**Background**
Moulding and stamping shops collect small parts, sprues and scrap under their machines and lift them into bins by hand. They need a mobile inclined belt conveyor that is wheeled from machine to machine, set to each one and plugged in.

**Goals**
- Carry 50 kg spread along the belt, and single batches of 20 kg anywhere on it. Pieces are up to 250 mm across and 60 °C warm.
- Catch parts from chutes up to 400 mm long.
- Slope adjustable from 30 to 40 degrees. At 30 degrees, the belt's receiving end can be set from 250 to 500 mm above the floor.
- With the receiving end at 450 mm, clear bins with 1 m rims.
- Belt speed 3 to 6 m/min.
- Two people set it without lifting gear, at no more than 250 N each. Nothing may fall while it is being set.

**Constraints**
- Length at 30 degrees: 3.5 m at most. It passes an 800 mm door.
- The base, with its wheels in any position, covers at most 1.2 m of floor lengthwise, since machine and bin need the rest.
- Mass: 130 kg at most.
- Dry, dusty halls; IP44. Supply from 400 V, 16 A five-pin sockets.
- Emergency stop, and no restart by itself after a power cut (EN 60204-1). No place may trap a finger or hand.
- 300 a year, at a works cost of 2,200 euros or less.
- We are a mid-sized machine builder with welding, sheet-metal, machining and assembly shops. Regular suppliers cover castings, mouldings, extrusions, rubber, belting, plating, painting, electrical gear and standard parts.

## Design

**Low under the machine, high over the bin**

A straight belt at 30 degrees rises 230 mm over a 400 mm chute, so parts would tumble down its length. I make three sections instead: a level infeed, an incline and a level head. Between roller axes they measure 590, 1820 and 795 mm.

The incline's length comes from the bin. At 30 degrees it lifts the belt by 910 mm. With the infeed belt at 450 mm, the lowest sheet under the head is then 1190 mm up. From a 250 mm infeed a 1 m rim needs a steeper slope, and 35 degrees gives 1044 mm of lift.

Sprues won't climb 40 degrees on friction, which would have to exceed 0.84. The belt therefore carries cleats 18 mm high at 500 mm pitch.

Each hinge lies on the axis of a bend roller, and the roller's axle is the hinge pin. Changing a bend then hardly changes the belt's length. With hinges at the frame's underside, 20 degrees at one of them would change it by more than 50 mm. Both hinges bend from 25 to 45 degrees.

**A short base under a long machine**

Castors under both ends would make it very steady, but the base may cover only 1.2 m. I use a welded H of 50 x 35 steel tube with castors 1,040 mm apart, and hang the incline near its balance point, 975 mm up from the lower hinge.

Tipping sets the load rating. I estimate 100 kg, centred 25 mm toward the infeed. With the castors trailing inward they touch the floor 494 mm from the middle. A load over the tail roller, 1485 mm out, tips the machine at 100 x (494 - 25) / (1485 - 494) = 47 kg. At the drive roller it takes about 52 kg. The rating plate will say 56 kg spread and 25 kg in one batch. Two such batches half a metre apart on the infeed set the castors' distance. At 880 mm they would give 41 kg m against the 39 that hold the machine down. At 1,040 mm they give 25 x (0.991 + 0.491) = 37 against 100 x (0.494 - 0.025) = 47. The tail roller's tube has a 7 mm wall instead of the bend rollers' 2 mm, because its weight stands against the drive's.

**Nothing may drop when a lever is loose**

For height, a carriage slides on two extruded uprights. Two spindles would hold by themselves, but they need a shaft across the machine to turn together. I put a gas spring inside each upright, 430 N extended and 560 N compressed. I size the pair for a heavy build, with 990 N of moving weight, which it carries to within 130 N. Travel is 300 mm down and 112 mm up.

A batch of 25 kg at the drive roller turns the incline about its pivot with 245 N x 1.53 m = 375 N m. Two plain clamps of 4 kN at 100 mm radius, with friction 0.15 on two faces, hold only 240 N m. So the tilt and head levers pull ridged nuts into radial vees, 0.75 degrees apart, with no flats between them. On their 45 degree flanks 375 N m pushes each nut out with 1.9 kN at most, against the clamp's 4 kN less 1.4 for the disc springs below.

Vees let go all at once, so disc springs on each stud keep pinching the plate between two brake linings. With 970 N, friction 0.4, two faces, two sides and 0.1 m, that brakes 155 N m. The head's own weight asks about 130.

**Letting cleats pass while hands stay out**

The belt is 375 mm wide and runs with its edges in grooves in the side rails, which stand 350 mm apart. The grooves leave 3 mm above the belt, so only thin scrap can get past its edge. At the lower hinge two wheels hold the edges down on 16 mm each, outside the cleats. On the return run three wheels stand on axles of their own, one in the 54 mm gap between the two cleat bars, so no axle crosses the cleats' way.

Guards come within 4 mm of the belt where it runs onto the wheels, and acetal fillers within 2.5 mm at the head. The cleats pass 28 mm above the pans below. The first 385 mm of each pan is a free leaf that gives way to a hand, and the cleats' outer 30 mm are slit from their feet so that they fold back.

**Drive**

56 kg on a 45 degree slope with bed friction 0.3 takes 549 x (0.707 + 0.212) = 505 N, or 21 N m at the belt's 41 mm radius. I allow 23 for the belt's own drag. A size 040 worm box gives 33 N m. At 80:1 the belt runs 4.3 m/min; at 60:1 it would run 5.8, close to the limit. The worm also holds the load at rest.

A drum motor is neater but dearer, and it needs a brake. An in-line gearmotor on the shaft's end would push the width past the door's 800 mm. The worm box lays its 120 W motor along the frame.

**What 300 a year pays for**

One aluminium rail section, 25 x 185 mm, serves all three sections. It contains belt grooves, side wall, screw ports and standard T-slots. A machine uses 5.5 m, so 1,640 m a year carry the die. Folded stainless rails would need grooves, slots and threads added piece by piece, and in a dry hall the cost aim rules them out.

Beds, sheet-metal guards and plates are laser-cut and, where needed, folded, with no tools of their own. The beds are galvanised 1.5 mm steel, except the overhanging head's, which is 2 mm aluminium. The incline's bed is two equal sheets, whose bolted lips form a rib. The blocks that end the rails come in ten handed forms. At 300 of each I mill them from 6061, since ten casting dies would not pay. That asks for rounded inside corners, 8.5 mm in the hinge and tail blocks. The idlers' axles and the wheels' stubs are turned from free-cutting steel.

I buy the belt with its cleats, motor, worm box, switch, plug, castors, levers, gas springs and bearings.

**Putting it together**

The base is welded and coated first. Rollers, carriage sides and gearmotor are built on the bench. Each section starts as a near rail with its bed and cross members, open on the far side, so that the rollers go in sideways. Then the far rails close it.

With the conveyor in slings, the uprights slide up over the gas springs, and the whole goes onto the base. The gearmotor follows. The open belt is drawn into the grooves from the head's end and laced there; then come the head fillers, wiring, tail cover, pans and tray.

**Against the brief**

Turnbuckles and lever stops, as named below, are still missing from the model that follows, and both hold up its release.

- Load: met for drive and tipping. The drive has 1.4 times the torque needed, and one 20 kg batch is well under the 47 kg that tips it. Not shown at the lower hinge, where such a batch over the tail roller adds 196 N x 0.59 m = 116 N m to the infeed's own weight, all on two plain bolts. Their grip, or that of the turnbuckles below, has to be worked out.
- Pieces of 250 mm: met for width, with 327 mm clear at the narrowest place; missed for round ones at 40 degrees. They roll over any cleat lower than 125 x (1 - 0.766) = 29 mm, and mine have 18. Either the cleats and the room under them must grow, or the buyer must say that no large piece rolls; that answer isn't in yet.
- Parts at 60 °C: to be tested on the belt.
- Chute of 400 mm: met; about 480 mm of belt lies open in the tray.
- Slope: met, 25 to 45 degrees.
- Infeed height at 30 degrees: met, 174 to 586 mm.
- Bin rim: met, 1190 mm clear.
- Speed: met, 4.3 m/min.
- Hand force: met by estimate, except at the head. Raising the head against its brake takes 285 N m / 0.86 m = 330 N, so 165 N each, but 981 x (494 - 25) / (1557 + 494) = 224 N there already tips the machine. If all above the stand weighs only 87 kg, pushing it right down takes 2 x 560 - 853 = 267 N and about 100 N of drag, so some 185 N each.
- Nothing falls: missed. It is met for height, where the damped springs allow a slow drift up or down at worst, and for tilt only once its levers have their stops; too scant at the head, with 155 N m against 130; missed at the infeed. Its hinge is held by two plain bolts, and someone must hold the tail while they are loose. Turnbuckles across both hinges must hold and move head and infeed; their load, place and cost have to be worked out.
- Length 3.13 m, width 670 mm at most, with the castors turned sideways, base 1.19 m with them trailing outward: met.
- Mass: met by estimate, about 100 kg. Even at 115 kg it would pass.
- IP44: the switch is rated IP55; the whole is to be tested.
- Supply: met, with a five-pin 16 A plug and a 400 V motor that draws 0.45 A.
- Stop and restart: met. The stop button and an undervoltage release trip the switch, and it stays off until the start key is pressed.
- Trapping: to be tested with finger and hand probes.
- Cost: not costed; parts and hours must be priced against the 2,200 euros before release. The single rail section, tool-free sheet parts and standard gearmotor serve it.

Three weak spots remain. The tipping sums rest on an estimated weight, and the first machine's decides whether the rating stays. The hinge brakes fade if a lever is undone by more than three quarters of a turn, so each lever's stud needs a stop there. The vees come free after 0.7 mm of the nut's travel and the nut meets the slot's floor after 0.95, so whether a stop can be set between the two must be tried. And a new slope at the lower hinge means resetting the hold-down wheels and the belt's tension with tools.

design.py (build123d, millimetres) builds the pieces and their assembly, and ends with product, the parts list, where each made piece names the folder of its shop programs. Its other words: bodies: what moves as one, the first standing still; joins: how the copies of a body hold; joints: a tree, each at 0 in the pose drawn; stops: copies that meet at the end of a range; couples: gears, screws, belts and cables; followers: pushed along until they touch; rolls: how it runs on the floor; springs: their two ends; order: each copy with the way it comes from, and how far; show: about six seconds of the product at work; along: threaded on before the wire is fixed; bends: pressed aside as the other moves; carries: the load of its use; yearly: how many are made in a year; spec: the ratings, loads, sizes and flows of such a product; drives: what moves each axis; tools: tool points with their payload; harnesses: wires and cables with their ends, holds and runs, cut to length. Part 1 of 5:

FILE: design.py
"""Mobile Z-shaped cleated belt conveyor: level infeed, incline and discharge head on a castor stand."""

import math

from build123d import *


# Belt line. Each section has its own frame: x along it, z = 0 on the roller axes and the side slot.
KNEE_X, KNEE_Z = 895, 447  # lower hinge
SLOPE = 29
BEND_MIN, BEND_MAX = 25, 45  # both hinges
INFEED_RUN = 590  # knee to tail roller
INCLINE_RUN = 1820  # knee to crest
HEAD_RUN = 795  # crest to drive roller
HALF = 200  # middle to the outer face of a rail

# Side rail. u is the depth from its outer face.
RAIL_W, RAIL_UP, RAIL_DOWN = 25, 107, 78
INNER = HALF - RAIL_W
WALL = 2.5  # of all extrusions
WEB = 10  # what stands beside the belt's edge
RIB_GAP = 9.5  # two ribs behind the side slot bear the cross screws' heads
GROOVE_LO, GROOVE_HI = 39, 45  # the belt's edges run in a groove, above and below
RETURN_GROOVE = 50  # the lower one is wide enough for the return run at every bend of the head
PORT_U, PORT_Z, PORT_TAP = 19, 32, 20  # M6 screw ports
DOWEL_D, DOWEL_L, DOWEL_SEAT, RAIL_TAP = 8, 12, 6.5, 24  # hollow spring pins round the port screws locate the blocks
NUT_HOLE, SINK_D, SINK = 9, 10.5, 0.6
MOUTH = 8.2
SIDE_SLOT = (4.5, 20, 12.25, 11)  # slot I8: lip, width under it, depth, width of the floor
TOP_SLOT = (2.2, 16.5, 9, 9)  # slot B8
STRIP_W, TOP_STRIP_W, STRIP_T = 15, 11, 1
INFEED_RAIL = (63, 493)
INCLINE_RAIL = (-1750, -80)
HEAD_RAIL = (-700, -62)
RATING_AT, RATING_W, RATING_H, RATING_T = (-1420, 58), 150, 70, 0.5
SPREAD_LOAD, BATCH_LOAD = 56, 25  # kg, as on the rating plate: spread along the whole belt, and the most in one batch

# Beds and cross members
BED_T, BED_FLANGE, BED_RIM, BED_TAB, BED_CORNER, BED_GAP = 1.5, 52, 22, 60, 8, 20
HEAD_BED_T = 2  # aluminium, as the head overhangs the stand
SPLICE_LIP, SPLICE_DROP, SPLICE_PITCH, SPLICE_RELIEF = 24, 14, 120, 6  # the incline's two sheets are bolted together by lips
CROSS_W, CROSS_H, CROSS_PORTS = 50, 20, 36
INFEED_CROSS, INCLINE_CROSS, HEAD_CROSS = (230, 440), (-1600, -1140, -680, -220), (-620, -200)

# Guards under the belt
NIP_GAP = 4  # the most that a guard leaves open beside a wheel
PAN_T, PAN_L, PAN_DROP, PAN_FLANGE = 1.5, 620, 10, 21  # the cleats pass 28 above its floor
PAN_U, PAN_HOLES = 10, (400, 605)
APRON_L, APRON_W, APRON_NECK, APRON_RELIEF, APRON_CORNER = 385, 370, 332, 6, 8  # a pan's front part is a free leaf
LEAD_IN, LEAD_IN_ANGLE, HEM_L = 25, 30, 8
TROUGH_X, TROUGH_LAP, TROUGH_LIP = (-59, 14), 28, 20  # from the return wheels' axis
EAR_X, EAR_CORNERS = (-54, 10), (3, 10)
NIP_BLOCK_X, NIP_BLOCK_T, NIP_BLOCK_WALL, NIP_NOSE, NIP_PLAY, NIP_SCREWS = (-56, 11), 25, 6, -20, 1.5, (-48, -32)

# Rollers and wheels
ROLLER_D, ROLLER_L, ROLLER_WALL, CROWN = 80, 378, 2, 0.8
ROLLER_R, CROWN_L, TUBE_EDGE = ROLLER_D / 2, ROLLER_L / 3, 0.3
TAIL_WALL = 7  # the crown is turned on thick tube, whose weight stands against the drive's
CAP_L, SEAT_LIP, AXLE_D, JOURNAL_D = 16, 30, 20, 12
BEARING = (15, 21.4, 35, 11)  # 6202: bore, over the inner ring, outside, width
DRIVE_BEARING = (20, 27, 42, 12)  # 6004
AXLE_SEAT, SHAFT_SEAT, SHOULDER_D = BEARING[0] - 0.02, DRIVE_BEARING[0] + 0.01, 32  # g6 under a ring that stands, k6 under one that turns
WHEEL_D, WHEEL_W, WHEEL_U = 60, 17.5, 27.5  # from the bearing's inner face, at WHEEL_U, to the wheel's outer one
WHEEL_SEAT, BARB, BARB_L = BEARING[2] - 0.08, 0.3, 1.5
STUB_D, STUB_THREAD, STUB_FLATS, STUB_KEY, STUB_SHOULDER = 10, 19, 17, 5, WHEEL_U - BEARING[3]
DRIVE_TUBE_D, DRIVE_TUBE_WALL, DRUM_D, PLUG_L, SHAFT_D, CENTRE_D = 70, 2.5, 69, 10, 25, 5  # the welded drum is turned true between centres
WELD_ROOM = 4  # on each side of a plug
KEY_W, KEY_L, KEY_DEPTH, END_WASHER_T = 6, 63, 3.5, 4
CLIP, DRIVE_CLIP = (14.3, 1.1, 1), (19, 1.3, 1.2)  # DIN 471 for shafts 15 and 20: the groove's diameter and width, the ring's thickness

# Belt
BELT_W, BELT_T = 375, 2  # its edges run under the walls
LACE_KNUCKLES, LACE_L, LACE_GAP = 15, 8, 0.8  # its ends mesh on a pin
CLEAT_PITCH, CLEAT_ROWS = 500, 13
CLEAT_FIRST, ROWS_AHEAD = 478, 5  # from the knee to the first row up the incline; rows from there to the drive roller
CLEAT_H, CLEAT_FOOT, CLEAT_L, CLEAT_GAP = 18, 22, 135, 54
CLEAT_FREE, CLEAT_SLIT_Z, CLEAT_SLIT, CLEAT_SLIT_END = 30, 4, 1, 3  # the outer ends are slit from their feet, up to a punched hole
PITCH_R = ROLLER_R + BELT_T / 2  # the belt's fabric, on a roller
WHEEL_Z = ROLLER_R + BELT_T + WHEEL_D / 2
WHEEL_X = WHEEL_Z * math.tan(math.radians(SLOPE / 2))  # the hold-down wheels are set to the bisector of the knee
RETURN_X = math.ceil(WHEEL_Z * math.tan(math.radians(BEND_MAX / 2)))  # the return wheels stay on that of the sharpest crest

# Hinges
PLATE_T = 4
KNEE_R, KNEE_END, KNEE_LOCK = 134, 185, 107
KNEE_SCREWS = [(x, z) for x in (82, 174) for z in (80, -20)]
STUB_TRAVEL = (-3, 12)  # of a hold-down wheel, along its slot
CREST_R, CREST_END = 120, -175
CREST_SCREW, CREST_BOLT = (-118, 80), (-78, 0)
SHEAR_PINS = [(-80, 19), (-162, -63)]  # they carry the head on the crest plates
SHEAR_D, SHEAR_TIP, SHEAR_SEAT, SHEAR_PLAY, SHEAR_SLOT = 10, 8, 3, 0.1, 1
PRESS = 0.04  # of a steel pin in a rail's reamed hole
FILLER_SCREWS = [(-47, 74), (0, 74)]
LOCK_R = 100  # from the crest and from the tilt's pivot to their clamping levers
NOTCH_STEP, NOTCH_DEPTH = 0.75, 0.8  # degrees between the vees that keep slope and head angle; they leave no flats
RIDGE_NUT_L, RIDGE_NUT_W, RIDGE_NUT_T, RIDGE_NUT_BEVEL = 36, 18, 6.8, 3.7
NECK_W, NECK_GAP, RIDGE_H = 7.8, 24, 0.7  # the nut's ridges stand out of the rail's slot
NOTCH_RS = [LOCK_R + s * (RIDGE_NUT_L + NECK_GAP) / 4 for s in (-1, 1)]  # two bands, with the brake's smooth track between them
NOTCH_L = (RIDGE_NUT_L - NECK_GAP) / 2 + 0.5
BRAKE_D, BRAKE_BORE, BRAKE_T, SHIM_T, SPRING_BORE = 23, 8.4, 0.5, 0.4, 10.2  # linings, shim and disc springs on each clamping lever's stud
SPRING_SEAT_D, SPRING_SEAT, BOND = 23.8, 0.9, 0.05  # the springs' seat in the ridge nut; the glue between shim and lining
SPRING_FITTED, SPRING_POCKET = SIDE_SLOT[0] + SPRING_SEAT - BRAKE_T - BOND - SHIM_T, (BRAKE_D + 0.5, SIDE_SLOT[0] + SPRING_SEAT + 1)
FLANGE_T, CORNER_R = 10, 8.5  # knuckles and end blocks
LIP_L, LIP_T = 24, 4
LEAF_U, LEAF_GAP, LEAF_END, FILLER_REACH = 17, 0.5, 8, 7  # lap of the crest filler; degrees past the hinge at full thickness
CHEEK_T, CHEEK_LOW = 1.5, ROLLER_R + BELT_T + NIP_GAP
INCLINE_JOGGLE, INFEED_JOGGLE = 5, 7  # the cheeks step in over the wheel, one over the other
INCLINE_CHEEK = [(-141, 0), (-84, 0), (-72, INCLINE_JOGGLE), (-48, INCLINE_JOGGLE)]
INFEED_CHEEK = [(-23, INFEED_JOGGLE), (72, INFEED_JOGGLE), (84, 0), (131, 0)]
STUB_END = RAIL_W + INFEED_JOGGLE
HOOD_TAB, HOOD_EDGES = (45, 65), (0.5, RAIL_W + INCLINE_JOGGLE - 0.5)
INCLINE_CHEEK_SCREW, INFEED_CHEEK_SCREW = (-115, 75), (106, 75)

# Ends
TAIL_END, HEAD_END = 683, -860
HEAD_FILLER_GAP, HEAD_FILLER_TIP, HEAD_FILLER_GRIP = 2.5, -12, 8  # to the belt; from the drive roller's axis; under the screws' heads
HEAD_FILLER_SCREWS, LACE_HOLE, LACE_HOLE_D = [(-54, -30), (-54, 30)], (-50, 0), 8  # from the drive roller's axis
TAKE_UP = 25  # each way
SLIDER_L, SLIDER_T, SLIDER_TOP, SLIDER_BOTTOM, SLIDER_PLAY, LUG_L, LUG_H = 70, 6, 16, -69, 0.1, 16, 18
JACK_U, JACK_Z = 16, -58  # the jack screws' heads stand on the tail cover; they are hexagons, as no round head is sold on so long a screw
JACK_L, JACK_PITCH, JACK_HOLE, WAVE_T, WAVE_GAP = 130, 1.25, 8.5, 0.5, 0.7
GUIDE = (INFEED_RUN - TAKE_UP - SLIDER_L / 2, INFEED_RUN + TAKE_UP + SLIDER_L / 2)
SPANNER_W, BLOCK_BEVEL = 12, 2
COVER_T, COVER_LIP, COVER_SCREW_Z = 1.5, 30, 87
TRAY_T, TRAY_Y, TRAY_TOP, TRAY_FROM, FLAP_X = 2, -167, 219, 86, 647
TRAY_STEP_X, TRAY_STEP, TRAY_SLIT_W, TRAY_SLIT_L = 419, 4, 2, 10  # the wall's top edge steps up at a slit
TRAY_SCREWS, SPARE_SCREW = (178, 545), 120
FLAP_BOLTS, FLAP_CORNER = [(609, 190), (609, 122)], 3  # the free corner is rounded
GUARD_T, GUARD_BOLTS = 3, [(116, 194), (116, 124)]
SKIRT_X, SKIRT_SLOPE, SKIRT_L, SKIRT_T, SKIRT_LAP, SKIRT_PITCH = 656, 35, 98, 2, 20, 140

# Stand
FOOT_L, FOOT_W, FOOT_H, FOOT_WALL = 1090, 50, 35, 2
POST_Y = 220  # middle to the inner face of an upright and a foot
FOOT_Y = POST_Y + FOOT_W / 2
CASTOR_X, CASTOR_H, CASTOR_D, CASTOR_W, CASTOR_TRAIL = 520, 108, 80, 24, 26
CASTOR_RIM, CASTOR_NOSE, FORK_T = 58, 36, 2.5
CASTOR_TURNS = (0, 105, 40, 85)
CASTOR_SEAT, SEAT_RING_T, INSERT_D, INSERT_HEAD = 38, 2, 19, 1.6
FOOT_Z = CASTOR_H + SEAT_RING_T
POST_Z = FOOT_Z + FOOT_H
POST_W, POST_SIDE, POST_D, POST_L = 60, 35, 46, 897
POST_PORT_X, POST_PORT_U, POST_TAP = 21, 25, 30  # M8
SLEEVE_D, SLEEVE_BORE = 16, 11  # the uprights take their distance from the carriage before their screws are tightened
POST_CAP_T, CAP_TAP = 3, 16
STRUT_U, STRUT_BORE = 29, 23  # the channel for a gas spring, inside each upright
STRUT_D, STRUT_L, ROD_D, ROD_L, STRUT_FOOT = 22, 455, 10, 445, (20, 5)
EYE_D, EYE_T, EYE_NECK, LIFT_PIN_D, LIFT_PIN_L = 18, 10, 13, 7, 50  # the pin runs clear of the slot's lips

# Carriage
TILT_AT, TILT_MAX = 975, 45  # pivot up the incline from the knee; steepest slope
TILT_X, TILT_Z = KNEE_X - TILT_AT * math.cos(math.radians(SLOPE)), KNEE_Z + TILT_AT * math.sin(math.radians(SLOPE))
TILT_T, TILT_R, TILT_TOP, TILT_BOTTOM = 5, 124, 18, -238
TILT_BACK, TILT_LEG = -68, 76  # from the upright's middle
BUSH_D, BUSH_SEAT, BUSH_FLANGE_D, BUSH_FLANGE_T = 14, 18, 22, 3
BAR_W, BAR_PORTS, BAR_AT = 50, 37, (36, -212)
CLAMP_Z, HEEL_X, HEIGHT_LOCK = (-135, -175), 39, (-48, -141)
CLAMP_X, CLAMP_W, CLAMP_T, CLAMP_GAP = (HEIGHT_LOCK[0] - 12, HEEL_X + 13), 60, 16, 1.6
SLOT_BAR_W, SLOT_BAR_T, SLOT_BAR_END = 14, 6, 8
PAD_W, PAD_Z, PAD_SCREWS = 50, (-185, 10), [(x, z) for x in (-15, 15) for z in (-100, -20)]
PAD_EAR, PAD_SINK, LINING_W, LINING_T = (TILT_BACK + 2, -115), 13.8, 20, 2
PAD_T = POST_Y - HALF - TILT_T - LINING_T
LIFT_AT = (0, PAD_Z[1] - EYE_D / 2)  # the pin that a gas spring pushes up
LIFT_PIN_SEAT, EYE_BORE = LIFT_PIN_D - 0.02, LIFT_PIN_D - 0.08  # press fits: reamed in the pad, and in the gas spring's nylon eye
PAD_TAIL_W, LINING_Z = 22, (PAD_Z[0], -105)
GLIDES, GLIDE_L, GLIDE_W, GLIDE_SEAT, GLIDE_PRESS = [(0, -28), (0, -214)], 40, 16, 3, 0.08
TONGUE_L, TONGUE_W, TONGUE_H = GLIDE_L - 3, MOUTH - 0.3, 4
LOWER = 300
RAISE = POST_Z + POST_L - TILT_Z - PAD_Z[1]
LEVER_L, LEVER_HUB, LEVER_H, LEVER_STUD = 92, 27, 60, 20  # clamping levers, M8
TENSION_L, TENSION_HUB, TENSION_H, TENSION_STUD, TENSION_RISE, KNOB_D, KNOB_L = 80, 33, 34, 25, 15, 30, 52  # height levers, M10
SPLINE_D, SPLINE_Z, SPLINE_TEETH, HANDLE_LIFT = 20, (16, 20), 24, 5  # the handle lifts off its stud's teeth, to be set at another angle
NUT_BUSH_D, NUT_BUSH_L, NUT_FLANGE_D, NUT_FLANGE_T = 16, 15, 22, 1.4

# Drive: worm box 040 with an IEC 63 B14 motor
GEAR_Y, GEAR_CENTRES, GEAR_TOP, GEAR_L, GEAR_W = -276, 40, 70, 100, 56
GEAR_HUB, GEAR_BORE, GEAR_FACE, GEAR_SPIGOT, GEAR_PCD, GEAR_INPUT = 78, 18, 36.5, 60, 75, 70
MOTOR_FLANGE, MOTOR_PCD, MOTOR_SPIGOT, MOTOR_SHAFT, MOTOR_SHAFT_L = 90, 75, 60, 11, 23
MOTOR_D, MOTOR_L, COWL_L, MOTOR_BOX, MOTOR_BOX_H, MOTOR_BOX_AT = 125, 192, 58, 80, 106, 88
INPUT_T = 7
FLANGE_L = -GEAR_Y - GEAR_FACE - HALF
DRIVE_PCD, CAP_PCD, RIM_T, PILOT, FLOAT = 110, 68, 7, 2, 1  # the far bearing and the worm box's hub float

# Switch box, on the head's near rail
BOX_X, BOX_Z, BOX_W, BOX_H, BOX_D, LID_D, BOX_WALL = -410, 24, 100, 156, 90, 18, 3
BOX_SCREWS, BOX_SEAL_T = [(BOX_X - 40, 0), (BOX_X + 40, 0)], 2.5
EARTH_STUD, EARTH_SLEEVE = (BOX_X - 15, BOX_Z + 60), 10  # it clamps on a brass sleeve, not on the case's wall
STOP_X, STOP_U, STOP_TRAVEL, STOP_GUIDE = 14, 38, 5, 11
CONTACT_L, CONTACT_W, CONTACT_H, CONTACT_OFF, PLUNGER_D = 30, 10, 22, 10, 5  # the stop button's break contact
VISOR_W, VISOR_H, VISOR_D, VISOR_PIN, VISOR_AJAR = 92, 110, 12, 4, 12  # the smoked flap over the keys; degrees that it stands open
PUSH_X, PUSH_W, PUSH_H, PUSH_OUT, PUSH_TRAVEL = 10, 16, 20, 7, 3  # start and stop keys
GLAND_X, GLAND_U, GLAND_H = 26, 56, 23
LEAD_Z = -55  # the motor's gland
MOUNT_U, MOUNT_Z, MOUNT_H = 64, 5, 4.5  # a tie holds the supply's cores
CORD_D, LEAD_D = 8.8, 7
PLUG_D, PLUG_BODY, PLUG_LONG, CATCH_OUT, CATCH_W = 56, 64, 135, 37, 12
SHROUD_L, COLLAR_END, PLUG_NUT, PLUG_NUT_END, PIN_PCD, PIN_D, EARTH_PIN_D = 37, 44, 30, 130, 26.5, 5, 7
PLUG_DIP = math.degrees(math.atan((PLUG_BODY - PLUG_NUT) / 2 / (PLUG_NUT_END - COLLAR_END)))  # it lies on its collar and its gland nut

# Blind threads. size: pitch, tap drill, depth of the thread, depth of the drill
THREADS = {5: (0.8, 4.2, 12, 15), 6: (1, 5, 16, 19), 8: (1.25, 6.8, 20, 24), 10: (1.5, 8.5, 25, 30)}
SHORT_TAP = 3  # so much less, where another hole lies near

SIDES = (-1, 1)  # near, far
LOW = (Align.CENTER, Align.CENTER, Align.MIN)
INFEED = Pos(KNEE_X, 0, KNEE_Z)
INCLINE = INFEED * Rot(0, SLOPE, 0)
CREST = INCLINE * Pos(-INCLINE_RUN, 0, 0)
HEAD = CREST * Rot(0, -SLOPE, 0)
CARRIAGE = Pos(0, 0, TILT_Z)
TAIL = INFEED * Pos(INFEED_RUN, 0, 0)
TROUGH = HEAD * Pos(-RETURN_X, 0, -WHEEL_Z)
DRIVE = HEAD * Pos(-HEAD_RUN, 0, 0)
GEAR = DRIVE * Pos(0, GEAR_Y, 0)
MOTOR = GEAR * Pos(GEAR_INPUT, 0, GEAR_CENTRES)
SWITCH = HEAD * Pos(BOX_X, -HALF, BOX_Z)
PLUG = INCLINE * Pos(-1087, -58, ROLLER_R + BELT_T) * Rot(0, 0, 143) * Rot(0, PLUG_DIP, 0) * Pos(-COLLAR_END, 0, PLUG_BODY / 2)  # stowed on the belt


# ---------------------------------------------------------------- helpers


def polar(r, angle, centre=(0, 0)):
    return centre[0] + r * math.cos(math.radians(angle)), centre[1] + r * math.sin(math.radians(angle))


def bolt_circle(d, centre=(0, 0)):
    return [polar(d / 2, angle, centre) for angle in (45, 135, 225, 315)]


def square(pitch, centre=(0, 0)):
    return bolt_circle(pitch * math.sqrt(2), centre)


def side(y):
    """A sketch plane in x and z; a negative amount extrudes it toward +y."""
    return Plane.XZ.offset(-y)


def span(x0, x1, y0, y1, radius=0, mode=Mode.ADD):
    """A rectangle by its edges, in the open sketch."""
    with Locations(((x0 + x1) / 2, (y0 + y1) / 2)):
        if radius:
            RectangleRounded(abs(x1 - x0), abs(y1 - y0), radius, mode=mode)
        else:
            Rectangle(abs(x1 - x0), abs(y1 - y0), mode=mode)


def outline(*points, mode=Mode.ADD):
    """A polygon in the open sketch."""
    area = sum(a[0] * b[1] - a[1] * b[0] for a, b in zip(points, points[1:] + points[:1]))
    Polygon(*(points if area > 0 else points[::-1]), align=None, mode=mode)


def discs(spots, d, mode=Mode.SUBTRACT):
    with Locations(*spots):
        Circle(d / 2, mode=mode)


def arc_slot(centre, r, start, end, width):
    """A curved slot in the open sketch."""
    a, b, c = (polar(r, angle, centre) for angle in (start, (start + end) / 2, end))
    SlotArc(Edge.make_three_point_arc(a, b, c), width, mode=Mode.SUBTRACT)


def corners(sketch, *spots):
    return [min(sketch.vertices(), key=lambda v: math.dist((v.X, v.Y), spot)) for spot in spots]


def block(x0, x1, y0, y1, z0, z1, mode=Mode.ADD):
    with Locations(((x0 + x1) / 2, (y0 + y1) / 2, (z0 + z1) / 2)):
        Box(abs(x1 - x0), abs(y1 - y0), abs(z1 - z0), mode=mode)


def round_x(spots, d, x0, x1, mode=Mode.SUBTRACT):
    """Holes (or bosses) along x at the (y, z) spots, in the open part."""
    with Locations(*[((x0 + x1) / 2, y, z) for y, z in spots]):
        Cylinder(d / 2, abs(x1 - x0), rotation=(0, 90, 0), mode=mode)


def round_y(spots, d, y0, y1, mode=Mode.SUBTRACT):
    with Locations(*[(x, (y0 + y1) / 2, z) for x, z in spots]):
        Cylinder(d / 2, abs(y1 - y0), rotation=(90, 0, 0), mode=mode)


def round_z(spots, d, z0, z1, mode=Mode.SUBTRACT):
    with Locations(*[(x, y, (z0 + z1) / 2) for x, y in spots]):
        Cylinder(d / 2, abs(z1 - z0), mode=mode)


AXIS = [(0, 0)]


def turned(*profile):
    """A body of revolution about z, from (diameter, z) corners."""
    with BuildPart() as body:
        with BuildSketch(Plane.XZ):
            outline(*[(d / 2, z) for d, z in profile])
        revolve(axis=Axis.Z)
    return body.part


def two_ended(*profile):
    """The corners of a shaft that is alike at both ends, from those of its +z half."""
    return [(d, -z) for d, z in profile[::-1]] + list(profile)


def ring(bore, outside, length, edge=0):
    with BuildPart() as body:
        Cylinder(outside / 2, length, align=LOW)
        Hole(bore / 2)
        if edge:
            chamfer(body.edges().filter_by(GeomType.CIRCLE), edge)
    return body.part


def blind_thread(size, mouth, way, less=0):
    """A countersunk tapped hole that ends in the drill's point, in the open part; less shortens it."""
    _, core, depth, drilled = THREADS[size]
    depth, drilled = depth - less, drilled - less
    hole = turned((0, 0), (size + 0.6, 0), (size, 0.3), (size, depth), (core, depth), (core, drilled), (0, drilled + 0.3 * core))
    add(Plane(mouth, z_dir=way) * hole, mode=Mode.SUBTRACT)


def notch_angles(lowest, highest, drawn=SLOPE):
    """Angles round a hinge, in steps from the one drawn: the slopes that can be set, and on for the width of the nut's neck."""
    spare = math.degrees(NECK_W / (2 * LOCK_R - RIDGE_NUT_L))
    first, last = math.floor((lowest - spare - drawn) / NOTCH_STEP), math.ceil((highest + spare - drawn) / NOTCH_STEP)
    return [-drawn - k * NOTCH_STEP for k in range(first, last + 1)]


def serration(angles, face, mode):
    """Radial vees that stand on a face, round its origin, in the open part."""
    half = NOTCH_L / 2
    with BuildPart(mode=Mode.PRIVATE) as vee:
        with BuildSketch(Plane.YZ):
            outline((-NOTCH_DEPTH, 0), (NOTCH_DEPTH, 0), (0, NOTCH_DEPTH))
        extrude(amount=half, both=True)
        with Locations((-half, 0), (half, 0)):
            Cone(NOTCH_DEPTH, 0, NOTCH_DEPTH, align=LOW)
    with Locations(*[face * Rot(0, 0, angle) * Pos(r, 0) for angle in angles for r in NOTCH_RS]):
        add(vee.part, mode=mode)


def far(near):
    """The far side's piece."""
    with BuildPart() as other:
        mirror(near, about=Plane.XZ)
    return other.part


def folded(t, *points):
    """Section of a sheet with bends of inside radius t, through the corners of its middle line."""
    with BuildSketch() as section:
        with BuildLine():
            FilletPolyline(*points, radius=1.5 * t)
        trace(line_width=t)
    return section.sketch


def t_slot(lip, width, depth, floor):
    """Corners (depth, across) of a T-slot."""
    half = [(-1, MOUTH / 2), (lip, MOUTH / 2), (lip, width / 2), (depth - (width - floor) / 2, width / 2), (depth, floor / 2)]
    return half + [(d, -a) for d, a in half[::-1]]


# ---------------------------------------------------------------- stand


def stand_tube(length):
    with BuildPart() as tube:
        with BuildSketch(Plane.YZ):
            span(-FOOT_W / 2, FOOT_W / 2, 0, FOOT_H, FOOT_WALL + 0.5)
            span(FOOT_WALL - FOOT_W / 2, FOOT_W / 2 - FOOT_WALL, FOOT_WALL, FOOT_H - FOOT_WALL, 0.5, Mode.SUBTRACT)
        extrude(amount=length / 2, both=True)
    return tube.part


def make_foot():
    ports = [(s * POST_PORT_X, 0) for s in SIDES]
    with BuildPart() as foot:
        add(stand_tube(FOOT_L))
        round_z([(s * CASTOR_X, 0) for s in SIDES], 13, 0, FOOT_WALL)  # M10 rivet nuts
        round_z(ports, SLEEVE_D, 0, FOOT_H)
    return foot.part


def make_cross_tube():
    with BuildPart() as tube:
        add(stand_tube(2 * POST_Y))
        round_z(AXIS, 4, 0, FOOT_WALL)  # vent for welding
    return tube.part


def make_foot_sleeve():
    """Keeps the upright's screws from crushing the foot."""
    return ring(SLEEVE_BORE, SLEEVE_D, FOOT_H)


def make_seat_ring():
    """Lies round the rivet nut's head, so that the castor's whole seat bears on the foot."""
    return ring(INSERT_D + 0.5, CASTOR_SEAT, SEAT_RING_T)


POST_PORTS = [(s * POST_PORT_X, POST_PORT_U) for s in SIDES]


def post_outline():
    with BuildSketch() as section:
        with BuildLine():
            Polyline((-POST_W / 2, POST_SIDE), (-POST_W / 2, 0), (POST_W / 2, 0), (POST_W / 2, POST_SIDE))
            ThreePointArc((POST_W / 2, POST_SIDE), (0, POST_D), (-POST_W / 2, POST_SIDE))
        make_face()
        fillet(section.vertices(), 3)
    return section.sketch


def post_section():
    lip, width, depth, floor = SIDE_SLOT
    with BuildSketch() as room:
        add(post_outline())
        offset(amount=-WALL)
        span(-width / 2 - WALL, width / 2 + WALL, -depth, depth + WALL, 5, Mode.SUBTRACT)
        discs(POST_PORTS, 13, Mode.SUBTRACT)
        discs([(0, STRUT_U)], STRUT_BORE + 2 * WALL, Mode.SUBTRACT)
        span(-STRUT_BORE / 2 + WALL, STRUT_BORE / 2 - WALL, 0, POST_D, mode=Mode.SUBTRACT)
        span(-POST_W / 2, POST_W / 2, POST_PORT_U - WALL, POST_PORT_U + 2 * WALL, mode=Mode.SUBTRACT)
    with BuildSketch() as section:
        add(post_outline())
        add(room.sketch, mode=Mode.SUBTRACT)
        outline(*[(a, d) for d, a in t_slot(*SIDE_SLOT)], mode=Mode.SUBTRACT)  # slot I8
        discs(POST_PORTS, 6.8)
        discs([(0, STRUT_U)], STRUT_BORE)
    return section.sketch


SLIT_END = POST_L - math.ceil(RAISE + LOWER) - EYE_D  # the centre of its round end


def make_upright():
    with BuildPart() as post:
        extrude(post_section(), amount=POST_L)
        round_z(POST_PORTS, 8, 0, POST_TAP)
        round_z(POST_PORTS, 8, POST_L - CAP_TAP, POST_L)
        with BuildSketch(side(0)):  # the lift pin reaches through the slot's floor
            with Locations((0, POST_L)):
                SlotCenterToCenter(2 * (POST_L - SLIT_END), MOUTH, rotation=90)
        extrude(amount=-STRUT_U, mode=Mode.SUBTRACT)
    return post.part


def make_upright_cap():
    """The carriage's upper stop."""
    with BuildPart() as cap:
        extrude(post_outline(), amount=POST_CAP_T)
        round_z(POST_PORTS, 8.5, 0, POST_CAP_T)
    return cap.part


# ---------------------------------------------------------------- carriage

DRAW_SCREWS, HEEL_SCREWS = [(0, z) for z in CLAMP_Z], [(HEEL_X, z) for z in CLAMP_Z]
TILT_NOTCHES = notch_angles(0, TILT_MAX)


def make_tilt_plate_near():
    pivot = (TILT_X, 0)
    with BuildPart() as plate:
        with BuildSketch(side(0)) as flat:
            discs([pivot], 2 * TILT_R, Mode.ADD)
            span(TILT_X, TILT_X + 2 * TILT_R, TILT_BOTTOM, TILT_TOP, mode=Mode.INTERSECT)
            span(TILT_BACK, TILT_LEG, TILT_BOTTOM, TILT_TOP)
            fillet(corners(flat, (TILT_X + TILT_R, TILT_TOP), (TILT_LEG, -TILT_R)), 15)
            fillet(corners(flat, (TILT_BACK, TILT_TOP), (TILT_BACK, TILT_BOTTOM), (TILT_LEG, TILT_BOTTOM)), 6)
            arc_slot(pivot, LOCK_R, -TILT_MAX, 0, 8.5)
            discs([pivot], BUSH_D + 0.2)
            discs(DRAW_SCREWS + HEEL_SCREWS, 9)
            discs(square(BAR_PORTS, BAR_AT), 6.6)
            discs([HEIGHT_LOCK], NUT_BUSH_D)  # H7
        extrude(amount=TILT_T / 2, both=True)
        with Locations(*[Plane((x, TILT_T / 2, z), z_dir=(0, 1, 0)) for x, z in PAD_SCREWS]):
            CounterSinkHole(3.3, PAD_SINK / 2, counter_sink_angle=90)  # ISO 10642 M6; the rail swings over the heads
        serration(TILT_NOTCHES, side(TILT_T / 2) * Pos(*pivot), Mode.SUBTRACT)
    return plate.part


def make_tilt_plate_far():
    return far(make_tilt_plate_near())


def port_section(w, h, ports):
    """A hollow bar with M6 screw ports against its walls."""
    with BuildSketch() as section:
        RectangleRounded(w, h, 2)
        RectangleRounded(w - 2 * WALL, h - 2 * WALL, 1, mode=Mode.SUBTRACT)
        discs(ports, 5 + 2 * WALL + 1, Mode.ADD)
        for x, y in ports:
            if y:
                span(x, math.copysign(w / 2 - 1, x), y, math.copysign(h / 2 - 1, y))
        discs(ports, 5)
    return section.sketch


def port_bar(w, h, ports, length):
    with BuildPart() as bar:
        extrude(side(0) * port_section(w, h, ports), amount=length / 2, both=True)
        for s in SIDES:
            round_y(ports, 6, s * length / 2, s * (length / 2 - PORT_TAP))
    return bar.part


def make_crossbar():
    return port_bar(BAR_W, BAR_W, square(BAR_PORTS), 2 * HALF)


def make_slide_pad_near():
    """Carries a glide at each end and the linings between them; its ear backs the tilt plate where the height lever pulls."""
    with BuildPart() as pad:
        with BuildSketch(side(0)) as flat:
            span(-PAD_W / 2, PAD_W / 2, *PAD_Z)
            span(PAD_EAR[0], 0, PAD_Z[0], PAD_EAR[1])
            span(-PAD_TAIL_W / 2, PAD_TAIL_W / 2, TILT_BOTTOM, PAD_EAR[1], 5)
            roots = [(s * PAD_TAIL_W / 2, PAD_Z[0]) for s in SIDES]
            fillet(corners(flat, PAD_EAR, (PAD_EAR[0], PAD_Z[0]), (-PAD_W / 2, PAD_EAR[1]), *roots), CORNER_R)
            discs(DRAW_SCREWS, 9)
            discs([HEIGHT_LOCK], NUT_BUSH_D + 1)
            discs(PAD_SCREWS, 6)  # M6
            discs([LIFT_AT], LIFT_PIN_SEAT)
        extrude(amount=PAD_T)
        with BuildSketch(side(-PAD_T)):
            with Locations(*GLIDES):
                SlotOverall(GLIDE_L, GLIDE_W, rotation=90)
        extrude(amount=-GLIDE_SEAT, mode=Mode.SUBTRACT)
    return pad.part


def make_slide_pad_far():
    return far(make_slide_pad_near())


def make_glide():
    """Its tongue runs in the mouth of slot I8. Its shoulders lie level with the linings, and take a lean of the carriage off them."""
    with BuildPart() as glide:
        with BuildSketch(Plane.XY.offset(-GLIDE_SEAT)):
            SlotOverall(GLIDE_L + GLIDE_PRESS, GLIDE_W + GLIDE_PRESS)
        extrude(amount=GLIDE_SEAT + LINING_T)
        with BuildSketch(Plane.XY.offset(LINING_T)):  # its round corners lead it in
            RectangleRounded(TONGUE_L, TONGUE_W, 3)
        extrude(amount=TONGUE_H)
    return glide.part


def make_friction_lining():
    with BuildPart() as lining:
        block(-LINING_W / 2, LINING_W / 2, -LINING_T / 2, LINING_T / 2, *LINING_Z)
    return lining.part


def make_clamp_bar():
    """The height lever pushes its free end; it rocks on its heel and draws the slot bar tight."""
    with BuildPart() as bar:
        with BuildSketch(side(0)):
            span(*CLAMP_X, (sum(CLAMP_Z) - CLAMP_W) / 2, (sum(CLAMP_Z) + CLAMP_W) / 2)
            discs(DRAW_SCREWS, 9)
            discs(HEEL_SCREWS, 8)  # M8
        extrude(amount=CLAMP_T / 2, both=True)
    return bar.part


def make_lever_bush():
    """The height lever's M10 nut. It is pressed in from inside, so that its flange takes the lever's thrust."""
    d, end, back = NUT_BUSH_D + 0.05, NUT_BUSH_L, -NUT_FLANGE_T
    return turned((10.6, back), (NUT_FLANGE_D, back), (NUT_FLANGE_D, 0), (d, 0), (d, end - 1), (d - 1, end), (10.6, end), (10, end - 0.3), (10, back + 0.3))


def make_slot_bar():
    """Slides under the lips of the upright's slot."""
    with BuildPart() as bar:
        block(-SLOT_BAR_W / 2, SLOT_BAR_W / 2, 0, SLOT_BAR_T, CLAMP_Z[1] - SLOT_BAR_END, CLAMP_Z[0] + SLOT_BAR_END)
        round_y(DRAW_SCREWS, 8, 0, SLOT_BAR_T)  # M8
    return bar.part


def make_pivot_bush():
    """Pressed through the whole rail from inside, up to its flange; the rail's outer face is z = 0. The pivot screw clamps its washer on the bush alone."""
    seat, back, end = BUSH_SEAT + PRESS, -RAIL_W - BUSH_FLANGE_T, TILT_T + 0.2
    with BuildPart() as bush:
        add(turned((0, back), (BUSH_FLANGE_D - 1, back), (BUSH_FLANGE_D, back + 0.5), (BUSH_FLANGE_D, -RAIL_W), (seat, -RAIL_W), (seat, -0.8), (seat - 0.5, -0.2),
                   (BUSH_D, -0.2), (BUSH_D, end - 0.3), (BUSH_D - 0.6, end), (0, end)))
        blind_thread(8, (0, 0, end), (0, 0, -1))
    return bush.part


# ---------------------------------------------------------------- rails, beds and strips

RAIL_PORTS = [(PORT_U, s * PORT_Z) for s in SIDES]
# holes (x, diameter) in the slot's floor: the crest screws and the levers' studs run clear
TILT_CLAMP, CREST_CLAMP = [(LOCK_R - TILT_AT, 0)], [(LOCK_R - INCLINE_RUN, 0)]
INCLINE_FLOOR, HEAD_FLOOR = [(x, 9) for x, _ in TILT_CLAMP + CREST_CLAMP], [(CREST_BOLT[0], 9)]
# reamed holes (spot, diameter, depth) for the pivot bushes and the shear pins
TILT_PIVOT = [(-TILT_AT, 0)]
INCLINE_REAMED = [(*TILT_PIVOT, BUSH_SEAT, RAIL_W)]
HEAD_REAMED = [(pin, d, depth) for pin in SHEAR_PINS for d, depth in ((SHEAR_TIP, RAIL_W), (SHEAR_D, WALL))]
INFEED_PAN, HEAD_PAN = TAIL_END - PAN_L, TROUGH_X[0] - 3 - RETURN_X - PAN_L  # where each begins
INFEED_PAN_SCREWS, HEAD_PAN_SCREWS = ([start + x for x in PAN_HOLES] for start in (INFEED_PAN, HEAD_PAN))


def rail_section():
    """In (u, z): side wall, box with the slot and lower skirt, joined by the necks beside the belt."""
    slot_half, slot_back, boss = SIDE_SLOT[1] / 2 + WALL, SIDE_SLOT[2] + WALL, RAIL_W - PORT_U
    grooves = list(zip(SIDES, (RETURN_GROOVE, GROOVE_HI)))
    with BuildSketch() as rooms:
        span(WALL, RAIL_W - WALL, WALL - RAIL_DOWN, RAIL_UP - TOP_SLOT[2] - WALL)
        span(0, slot_back, -slot_half, slot_half, mode=Mode.SUBTRACT)
        for s in SIDES:
            span(0, RAIL_W, s * RIB_GAP / 2, s * (RIB_GAP / 2 + WALL), mode=Mode.SUBTRACT)
        for s, edge in grooves:
            span(WEB - WALL, 2 * RAIL_W, s * (GROOVE_LO - WALL), s * (edge + WALL), 2, Mode.SUBTRACT)
            span(PORT_U - boss, 2 * RAIL_W, s * (PORT_Z - boss), s * GROOVE_HI, 5, Mode.SUBTRACT)
    with BuildSketch() as section:
        span(0, RAIL_W, -RAIL_DOWN, RAIL_UP, 1)
        add(rooms.sketch, mode=Mode.SUBTRACT)
        for s, edge in grooves:
            span(WEB, 2 * RAIL_W, s * GROOVE_LO, s * edge, 1, Mode.SUBTRACT)
        outline(*t_slot(*SIDE_SLOT), mode=Mode.SUBTRACT)  # slot I8
        span(-1, STRIP_T, -STRIP_W / 2 - 0.2, STRIP_W / 2 + 0.2, mode=Mode.SUBTRACT)  # the strip lies flush
        outline(*[(RAIL_W / 2 + a, RAIL_UP - d) for d, a in t_slot(*TOP_SLOT)], mode=Mode.SUBTRACT)  # slot B8
        discs(RAIL_PORTS, 5)
    return section.sketch


def dowel_seats(end, way):
    """Drilled round the screw ports from the joint face at x = end, in the open part."""
    with Locations(*[Plane((end, u, z), z_dir=(way, 0, 0)) for u, z in RAIL_PORTS]):
        add(turned((0, 0), (DOWEL_D, 0), (DOWEL_D, DOWEL_SEAT), (0, DOWEL_SEAT + 0.3 * DOWEL_D)), mode=Mode.SUBTRACT)


def cross_screws(places):
    return [(x + s * CROSS_PORTS / 2, 0) for x in places for s in SIDES]


def rail(ends, cross, tapped, outer_nuts=(), inner_nuts=(), pan_nuts=(), floor=(), springs=(), reamed=()):
    with BuildPart() as bar:
        extrude(Plane.YZ.offset(ends[0]) * rail_section(), amount=ends[1] - ends[0])
        for x in tapped:
            round_x(RAIL_PORTS, 6, x - RAIL_TAP, x + RAIL_TAP)
            dowel_seats(x, 1 if x == ends[0] else -1)
        round_y(cross_screws(cross), 6.6, 0, RAIL_W)
        round_y(cross_screws(cross), 12, 0, SIDE_SLOT[0] + 1)  # for the heads under the strip
        for x, z in springs:  # for the release springs
            d, depth = SPRING_POCKET
            add(Pos(x, 0, z) * Rot(-90, 0, 0) * turned((0, 0), (d, 0), (d, depth), (0, depth + 0.3 * d)), mode=Mode.SUBTRACT)
        for at, d, depth in reamed:
            round_y([at], d, 0, depth)
        for x, d in floor:
            round_y([(x, 0)], d, 0, SIDE_SLOT[2] + WALL + 3)
        seat = turned((0, 0), (SINK_D, 0), (SINK_D, SINK), (NUT_HOLE, SINK + 0.45), (NUT_HOLE, WALL), (0, WALL))  # M6 rivet nuts, sunk flush
        for spots, u, turn in ((outer_nuts, 0, -90), (inner_nuts, RAIL_W, 90)):
            for x, z in spots:
                add(Pos(x, u, z) * Rot(turn, 0, 0) * seat, mode=Mode.SUBTRACT)
        for x in pan_nuts:
            add(Pos(x, PAN_U, -RAIL_DOWN) * seat, mode=Mode.SUBTRACT)
    return bar.part


def make_infeed_rail_near():
    return rail(INFEED_RAIL, INFEED_CROSS, INFEED_RAIL[1:], KNEE_SCREWS, [INFEED_CHEEK_SCREW], INFEED_PAN_SCREWS[:1])


def make_infeed_rail_far():
    return far(make_infeed_rail_near())


def make_incline_rail_near():
    return rail(INCLINE_RAIL, INCLINE_CROSS, INCLINE_RAIL, inner_nuts=[INCLINE_CHEEK_SCREW], floor=INCLINE_FLOOR, springs=TILT_CLAMP + CREST_CLAMP, reamed=INCLINE_REAMED)


def make_incline_rail_far():
    return far(make_incline_rail_near())


def make_head_rail_near():
    return rail(HEAD_RAIL, HEAD_CROSS, HEAD_RAIL[:1], [CREST_SCREW, EARTH_STUD], pan_nuts=HEAD_PAN_SCREWS, floor=HEAD_FLOOR, reamed=HEAD_REAMED)


def make_head_rail_far():
    return far(rail(HEAD_RAIL, HEAD_CROSS, HEAD_RAIL[:1], [CREST_SCREW], pan_nuts=HEAD_PAN_SCREWS, floor=HEAD_FLOOR, reamed=HEAD_REAMED))


def make_cross_member():
    return port_bar(CROSS_W, CROSS_H, cross_screws([0]), 2 * (INNER - BED_T))


def make_head_cross_member():
    return port_bar(CROSS_W, CROSS_H, cross_screws([0]), 2 * (INNER - HEAD_BED_T))


def channel(half, floor, rim):
    """The middle line of a folded U."""
    return [(-half, rim), (-half, floor), (half, floor), (half, rim)]


def bed_line(t):
    return channel(INNER - t / 2, ROLLER_R - t / 2, ROLLER_R - BED_FLANGE)


def bed_tongue(t):
    """Half the width of a bed where it has no flanges."""
    return INNER - 3 * t


SPLICE_X, SPLICE_SCREWS = -INCLINE_RUN / 2, [(k * SPLICE_PITCH, ROLLER_R - SPLICE_DROP) for k in (-1, 0, 1)]
INFEED_BED, INCLINE_BED, HEAD_BED = (BED_GAP, INFEED_RUN - TAKE_UP - BED_GAP), (SPLICE_X + SPLICE_RELIEF, -BED_GAP), (BED_GAP - HEAD_RUN, -BED_GAP)
SPLICE_LINE = [(SPLICE_X + BED_T / 2, ROLLER_R - SPLICE_LIP), (SPLICE_X + BED_T / 2, ROLLER_R - BED_T / 2), (INCLINE_BED[0], ROLLER_R - BED_T / 2)]
INCLINE_SHEET = INCLINE_BED, (INCLINE_BED[0], INCLINE_RAIL[1]), INCLINE_CROSS[2:]


def between_tabs(flange_ends, cross):
    """The stretches of a bed's flange that are only a rim: its tabs go down to the cross members."""
    edges = [flange_ends[0] - BED_TAB, *[x + s * BED_TAB / 2 for x in cross for s in SIDES], flange_ends[1] + BED_TAB]
    return list(zip(edges[::2], edges[1::2]))


def bed(ends, flange_ends, cross, t=BED_T):
    """A channel between the rails."""
    with BuildPart() as sheet:
        extrude(Plane.YZ.offset(flange_ends[0]) * folded(t, *bed_line(t)), amount=flange_ends[1] - flange_ends[0], dir=(1, 0, 0))
        block(*ends, -bed_tongue(t), bed_tongue(t), ROLLER_R - t, ROLLER_R)
        with BuildSketch(side(0)):
            for stretch in between_tabs(flange_ends, cross):
                span(*stretch, ROLLER_R - BED_RIM, -BED_FLANGE, BED_CORNER)
            discs(cross_screws(cross), 6.6, Mode.ADD)
        extrude(amount=INNER, both=True, mode=Mode.SUBTRACT)
    return sheet.part


def make_infeed_bed():
    return bed(INFEED_BED, INFEED_RAIL, INFEED_CROSS)


def make_incline_bed():
    """Half of the incline. The lips of both halves make one rib, so that neither sinks alone and the belt meets no cut edge."""
    with BuildPart() as sheet:
        add(bed(*INCLINE_SHEET))
        extrude(side(0) * folded(BED_T, *SPLICE_LINE), amount=bed_tongue(BED_T), both=True)
        round_x(SPLICE_SCREWS, 6.6, SPLICE_X, SPLICE_X + BED_T)
    return sheet.part

def make_head_bed():
    return bed(HEAD_BED, HEAD_RAIL, HEAD_CROSS, HEAD_BED_T)


PAN_TOP, PAN_FLOOR = -RAIL_DOWN - PAN_T / 2, -RAIL_DOWN - PAN_DROP - PAN_T / 2
PAN_HALF = [(HALF - PAN_FLANGE - PAN_DROP, PAN_FLOOR), (HALF - PAN_FLANGE, PAN_TOP), (HALF - 1, PAN_TOP)]
PAN_LINE = [(-y, z) for y, z in PAN_HALF[::-1]] + PAN_HALF
PAN_SCREWS, LAP_HOLE = [(x, s * (HALF - PAN_U)) for s in SIDES for x in PAN_HOLES], (PAN_HOLES[-1], 0)
APRON_LINE = [polar(LEAD_IN, 180 + LEAD_IN_ANGLE, (LEAD_IN, PAN_FLOOR)), (LEAD_IN, PAN_FLOOR), (APRON_L, PAN_FLOOR)]


def apron_face(front):
    with BuildSketch() as face:
        back = APRON_L - APRON_RELIEF
        span(front, back, -APRON_W / 2, APRON_W / 2)
        fillet(face.vertices().group_by(Axis.X)[-1], APRON_CORNER)
        span(back, APRON_L, -APRON_NECK / 2, APRON_NECK / 2)
        discs([(APRON_L - APRON_RELIEF / 2, s * APRON_NECK / 2) for s in SIDES], APRON_RELIEF)
    return face.sketch


def make_under_pan():
    """Shuts the return run in where it runs toward the return wheels and toward the tail roller. Only its rear part is screwed on.
    The apron at its mouth has a hemmed lead-in and springs away from what a cleat brings: 20 N open it to 100 under the cleats"""
    with BuildSketch() as section:
        with BuildLine():
            FilletPolyline(*APRON_LINE, radius=1.5 * PAN_T)
            hem = JernArc(APRON_LINE[0], polar(1, 180 + LEAD_IN_ANGLE), 1.5 * PAN_T, 180)
            PolarLine(hem @ 1, HEM_L, LEAD_IN_ANGLE)
        trace(line_width=PAN_T)
    with BuildPart() as pan:
        extrude(side(0) * section.sketch, amount=HALF, both=True)
        extrude(apron_face(-LEAD_IN), amount=-2 * RAIL_DOWN, mode=Mode.INTERSECT)
        extrude(Plane.YZ.offset(APRON_L) * folded(PAN_T, *PAN_LINE), amount=PAN_L - APRON_L, dir=(1, 0, 0))
        round_z([*PAN_SCREWS, LAP_HOLE], 7, PAN_FLOOR - PAN_T, -RAIL_DOWN)
    return pan.part


def strip_section(width=STRIP_W, grip=SIDE_SLOT[0] - STRIP_T):
    """A slot cover: a cap on z = 0, and two barbed legs that snap under the lips."""
    leg = MOUTH / 2 - 0.05
    with BuildSketch() as section:
        span(-width / 2, width / 2, 0, STRIP_T)
        for s in SIDES:
            outline((s * (leg - 1), 0), (s * leg, 0), (s * leg, -grip), (s * (leg + 0.4), -grip), (s * (leg - 0.3), -grip - 2), (s * (leg - 1), -grip - 2))
    return section.sketch


def top_strip_section():
    return strip_section(TOP_STRIP_W, TOP_SLOT[0])


def strip(ends, section=strip_section):
    with BuildPart() as cover:
        extrude(Plane.YZ * section(), amount=(ends[1] - ends[0]) / 2, both=True)
    return cover.part


# the strips stop short of the nuts and the pivot bush
LOWER_STRIP = (LOCK_R - TILT_AT + RIDGE_NUT_L / 2 + 1, -KNEE_LOCK - 16)
UPPER_STRIP = (LOCK_R - INCLINE_RUN + RIDGE_NUT_L / 2 + 1, -TILT_AT - 16)
HEAD_STRIP = (HEAD_RAIL[0], CREST_BOLT[0] - 16)
SHORT_STRIP_L = BOX_X - BOX_W / 2 - 2 - HEAD_RAIL[0]
SHORT_STRIPS = [(x, x + SHORT_STRIP_L) for x in (HEAD_RAIL[0], BOX_X + BOX_W / 2 + 4)]


def make_infeed_strip():
    return strip(INFEED_RAIL)


def make_lower_strip():
    return strip(LOWER_STRIP)


def make_upper_strip():
    return strip(UPPER_STRIP)


def make_head_strip():
    return strip(HEAD_STRIP)


def make_short_strip():
    return strip(SHORT_STRIPS[0])


def make_incline_top_strip():
    return strip(INCLINE_RAIL, top_strip_section)


def make_head_top_strip():
    return strip(HEAD_RAIL, top_strip_section)


def make_rating_plate():
    with BuildPart() as plate:
        with BuildSketch(side(0)):
            RectangleRounded(RATING_W, RATING_H, 3)
        extrude(amount=RATING_T / 2, both=True)
    return plate.part


# ---------------------------------------------------------------- hinges

HOLD_DOWN, RETURN_AT = (WHEEL_X, WHEEL_Z), (-RETURN_X, -WHEEL_Z)
CREST_NOTCHES = notch_angles(BEND_MIN, BEND_MAX)


def wheel_slot(at, way, width):
    """For what stands at this spot while a hold-down wheel is set to the bend; in the open sketch."""
    with Locations((at[0] + way * sum(STUB_TRAVEL) / 2, at[1])):
        SlotCenterToCenter(STUB_TRAVEL[1] - STUB_TRAVEL[0], width, mode=Mode.SUBTRACT)


def make_knee_plate():
    with BuildPart() as plate:
        with BuildSketch(side(0)) as flat:
            Circle(KNEE_R)
            span(0, KNEE_END, -RAIL_DOWN, RAIL_UP)
            for angle in (0, -SLOPE):  # trimmed to the underside of both rails
                with Locations(Rot(0, 0, angle)):
                    span(-2 * KNEE_R, 2 * KNEE_R, -RAIL_DOWN, -2 * KNEE_R, mode=Mode.SUBTRACT)
            fillet(corners(flat, (KNEE_END, RAIL_UP), (KNEE_END, -RAIL_DOWN)), 4)
            discs(AXIS, JOURNAL_D + 0.2)
            discs(KNEE_SCREWS, 6.6)
            arc_slot((0, 0), KNEE_LOCK, 180 - BEND_MAX, 180 - BEND_MIN, 8.5)
            wheel_slot(HOLD_DOWN, 1, 10.3)
        extrude(amount=PLATE_T / 2, both=True)
    return plate.part


def shear_seats():
    """For the shear pins: a round seat, and one that is long toward it."""
    (x0, z0), (x1, z1) = SHEAR_PINS
    d = SHEAR_D + SHEAR_PLAY
    with BuildSketch() as seats:
        discs([(x0, z0)], d, Mode.ADD)
        with Locations((x1, z1)):
            SlotCenterToCenter(SHEAR_SLOT, d, rotation=math.degrees(math.atan2(z1 - z0, x1 - x0)))
    return seats.sketch


def make_crest_plate_near():
    with BuildPart() as plate:
        with BuildSketch(side(0)) as flat:
            Circle(CREST_R)
            span(CREST_END, 0, -RAIL_DOWN, RAIL_UP)
            fillet(corners(flat, (CREST_END, RAIL_UP), (CREST_END, -RAIL_DOWN)), 4)
            discs(AXIS, JOURNAL_D + 0.2)
            discs([CREST_SCREW, *FILLER_SCREWS], 6.6)
            discs([CREST_BOLT], 8.5)
            discs([RETURN_AT], 6.2)
            arc_slot((0, 0), LOCK_R, -BEND_MAX, -BEND_MIN, 8.5)
        extrude(amount=PLATE_T / 2, both=True)
        extrude(side(PLATE_T / 2) * shear_seats(), amount=SHEAR_SEAT, dir=(0, -1, 0), mode=Mode.SUBTRACT)
        serration(CREST_NOTCHES, side(PLATE_T / 2).location, Mode.SUBTRACT)
    return plate.part


def make_crest_plate_far():
    return far(make_crest_plate_near())


def make_shear_pin():
    """Pressed into both walls of a head rail, up to its shoulder; the rail's outer face is z = 0, and the crest plate shuts it in."""
    d, tip, waist = SHEAR_D + PRESS, SHEAR_TIP + PRESS, SHEAR_D - 0.2
    head, shoulder, end = 0.2 - SHEAR_SEAT, RAIL_W - WALL, RAIL_W - 0.2
    return turned((0, head), (d - 0.6, head), (d, head + 0.3), (d, WALL + 0.5), (waist, WALL + 1.5), (waist, shoulder), (tip, shoulder), (tip, end - 0.4), (tip - 0.4, end), (0, end))


RIDGES = notch_angles(0, 0, 0)
RIDGE_Z, RIDGE_TRAVEL = SIDE_SLOT[0] + RIDGE_H, SIDE_SLOT[2] - SIDE_SLOT[0] - RIDGE_NUT_T


def make_ridge_nut():
    """A clamping lever's nut for slot I8: its shoulders bear on z = 0, and its ridges point to the hinge.
    As the lever is undone by three quarters of a turn, the release spring pushes them out of the plate's serration."""
    root = RIDGE_Z - NOTCH_DEPTH
    half = [(NECK_W / 2, root), (NECK_W / 2, 0), (RIDGE_NUT_W / 2, 0), (RIDGE_NUT_W / 2, -RIDGE_NUT_T)]
    with BuildPart() as ridges:
        serration(RIDGES, Pos(-LOCK_R, 0, root), Mode.ADD)
        block(-RIDGE_NUT_L / 2, RIDGE_NUT_L / 2, -NECK_W / 2, NECK_W / 2, 0, 2 * RIDGE_Z, Mode.INTERSECT)
    with BuildPart() as nut:
        with BuildSketch(Plane.YZ) as section:
            outline(*half, *[(-y, z) for y, z in half[::-1]])
            chamfer(section.vertices().group_by(Axis.Y)[0], RIDGE_NUT_BEVEL)
        extrude(amount=RIDGE_NUT_L / 2, both=True)
        add(ridges.part)
        block(-NECK_GAP / 2, NECK_GAP / 2, -NECK_W, NECK_W, 0, 2 * RIDGE_Z, Mode.SUBTRACT)
        Hole(SPRING_SEAT_D / 2, SPRING_SEAT)
        Hole(4)  # M8
    return nut.part


def make_release_spring():
    """Four disc springs in series, with their outer rims on nut and shim. They stay clear of flat when the nut clamps the rail,
    and keep the plate pinched between two brake linings, with 970 N when the lever is undone:
    a pair of levers then still brakes with 155 N m, more than the head's weight asks. One solid"""
    return ring(SPRING_BORE, BRAKE_D, SPRING_FITTED)


def make_spring_shim():
    return ring(BRAKE_BORE, BRAKE_D, SHIM_T)


def make_brake_lining():
    return ring(BRAKE_BORE, BRAKE_D, BRAKE_T)


def port_holes(end, way):
    """For the screws and spring pins, in the flange that stands at a rail's end."""
    round_x(RAIL_PORTS, 6.6, end, end + way * FLANGE_T)
    dowel_seats(end, way)


def knuckle_web(end):
    """From the incline rail's end at x = end to the nose that carries a bend roller's axle."""
    with BuildSketch() as web:
        Circle(GROOVE_LO)
        span(0, end, -GROOVE_LO, GROOVE_LO)
    return web.sketch
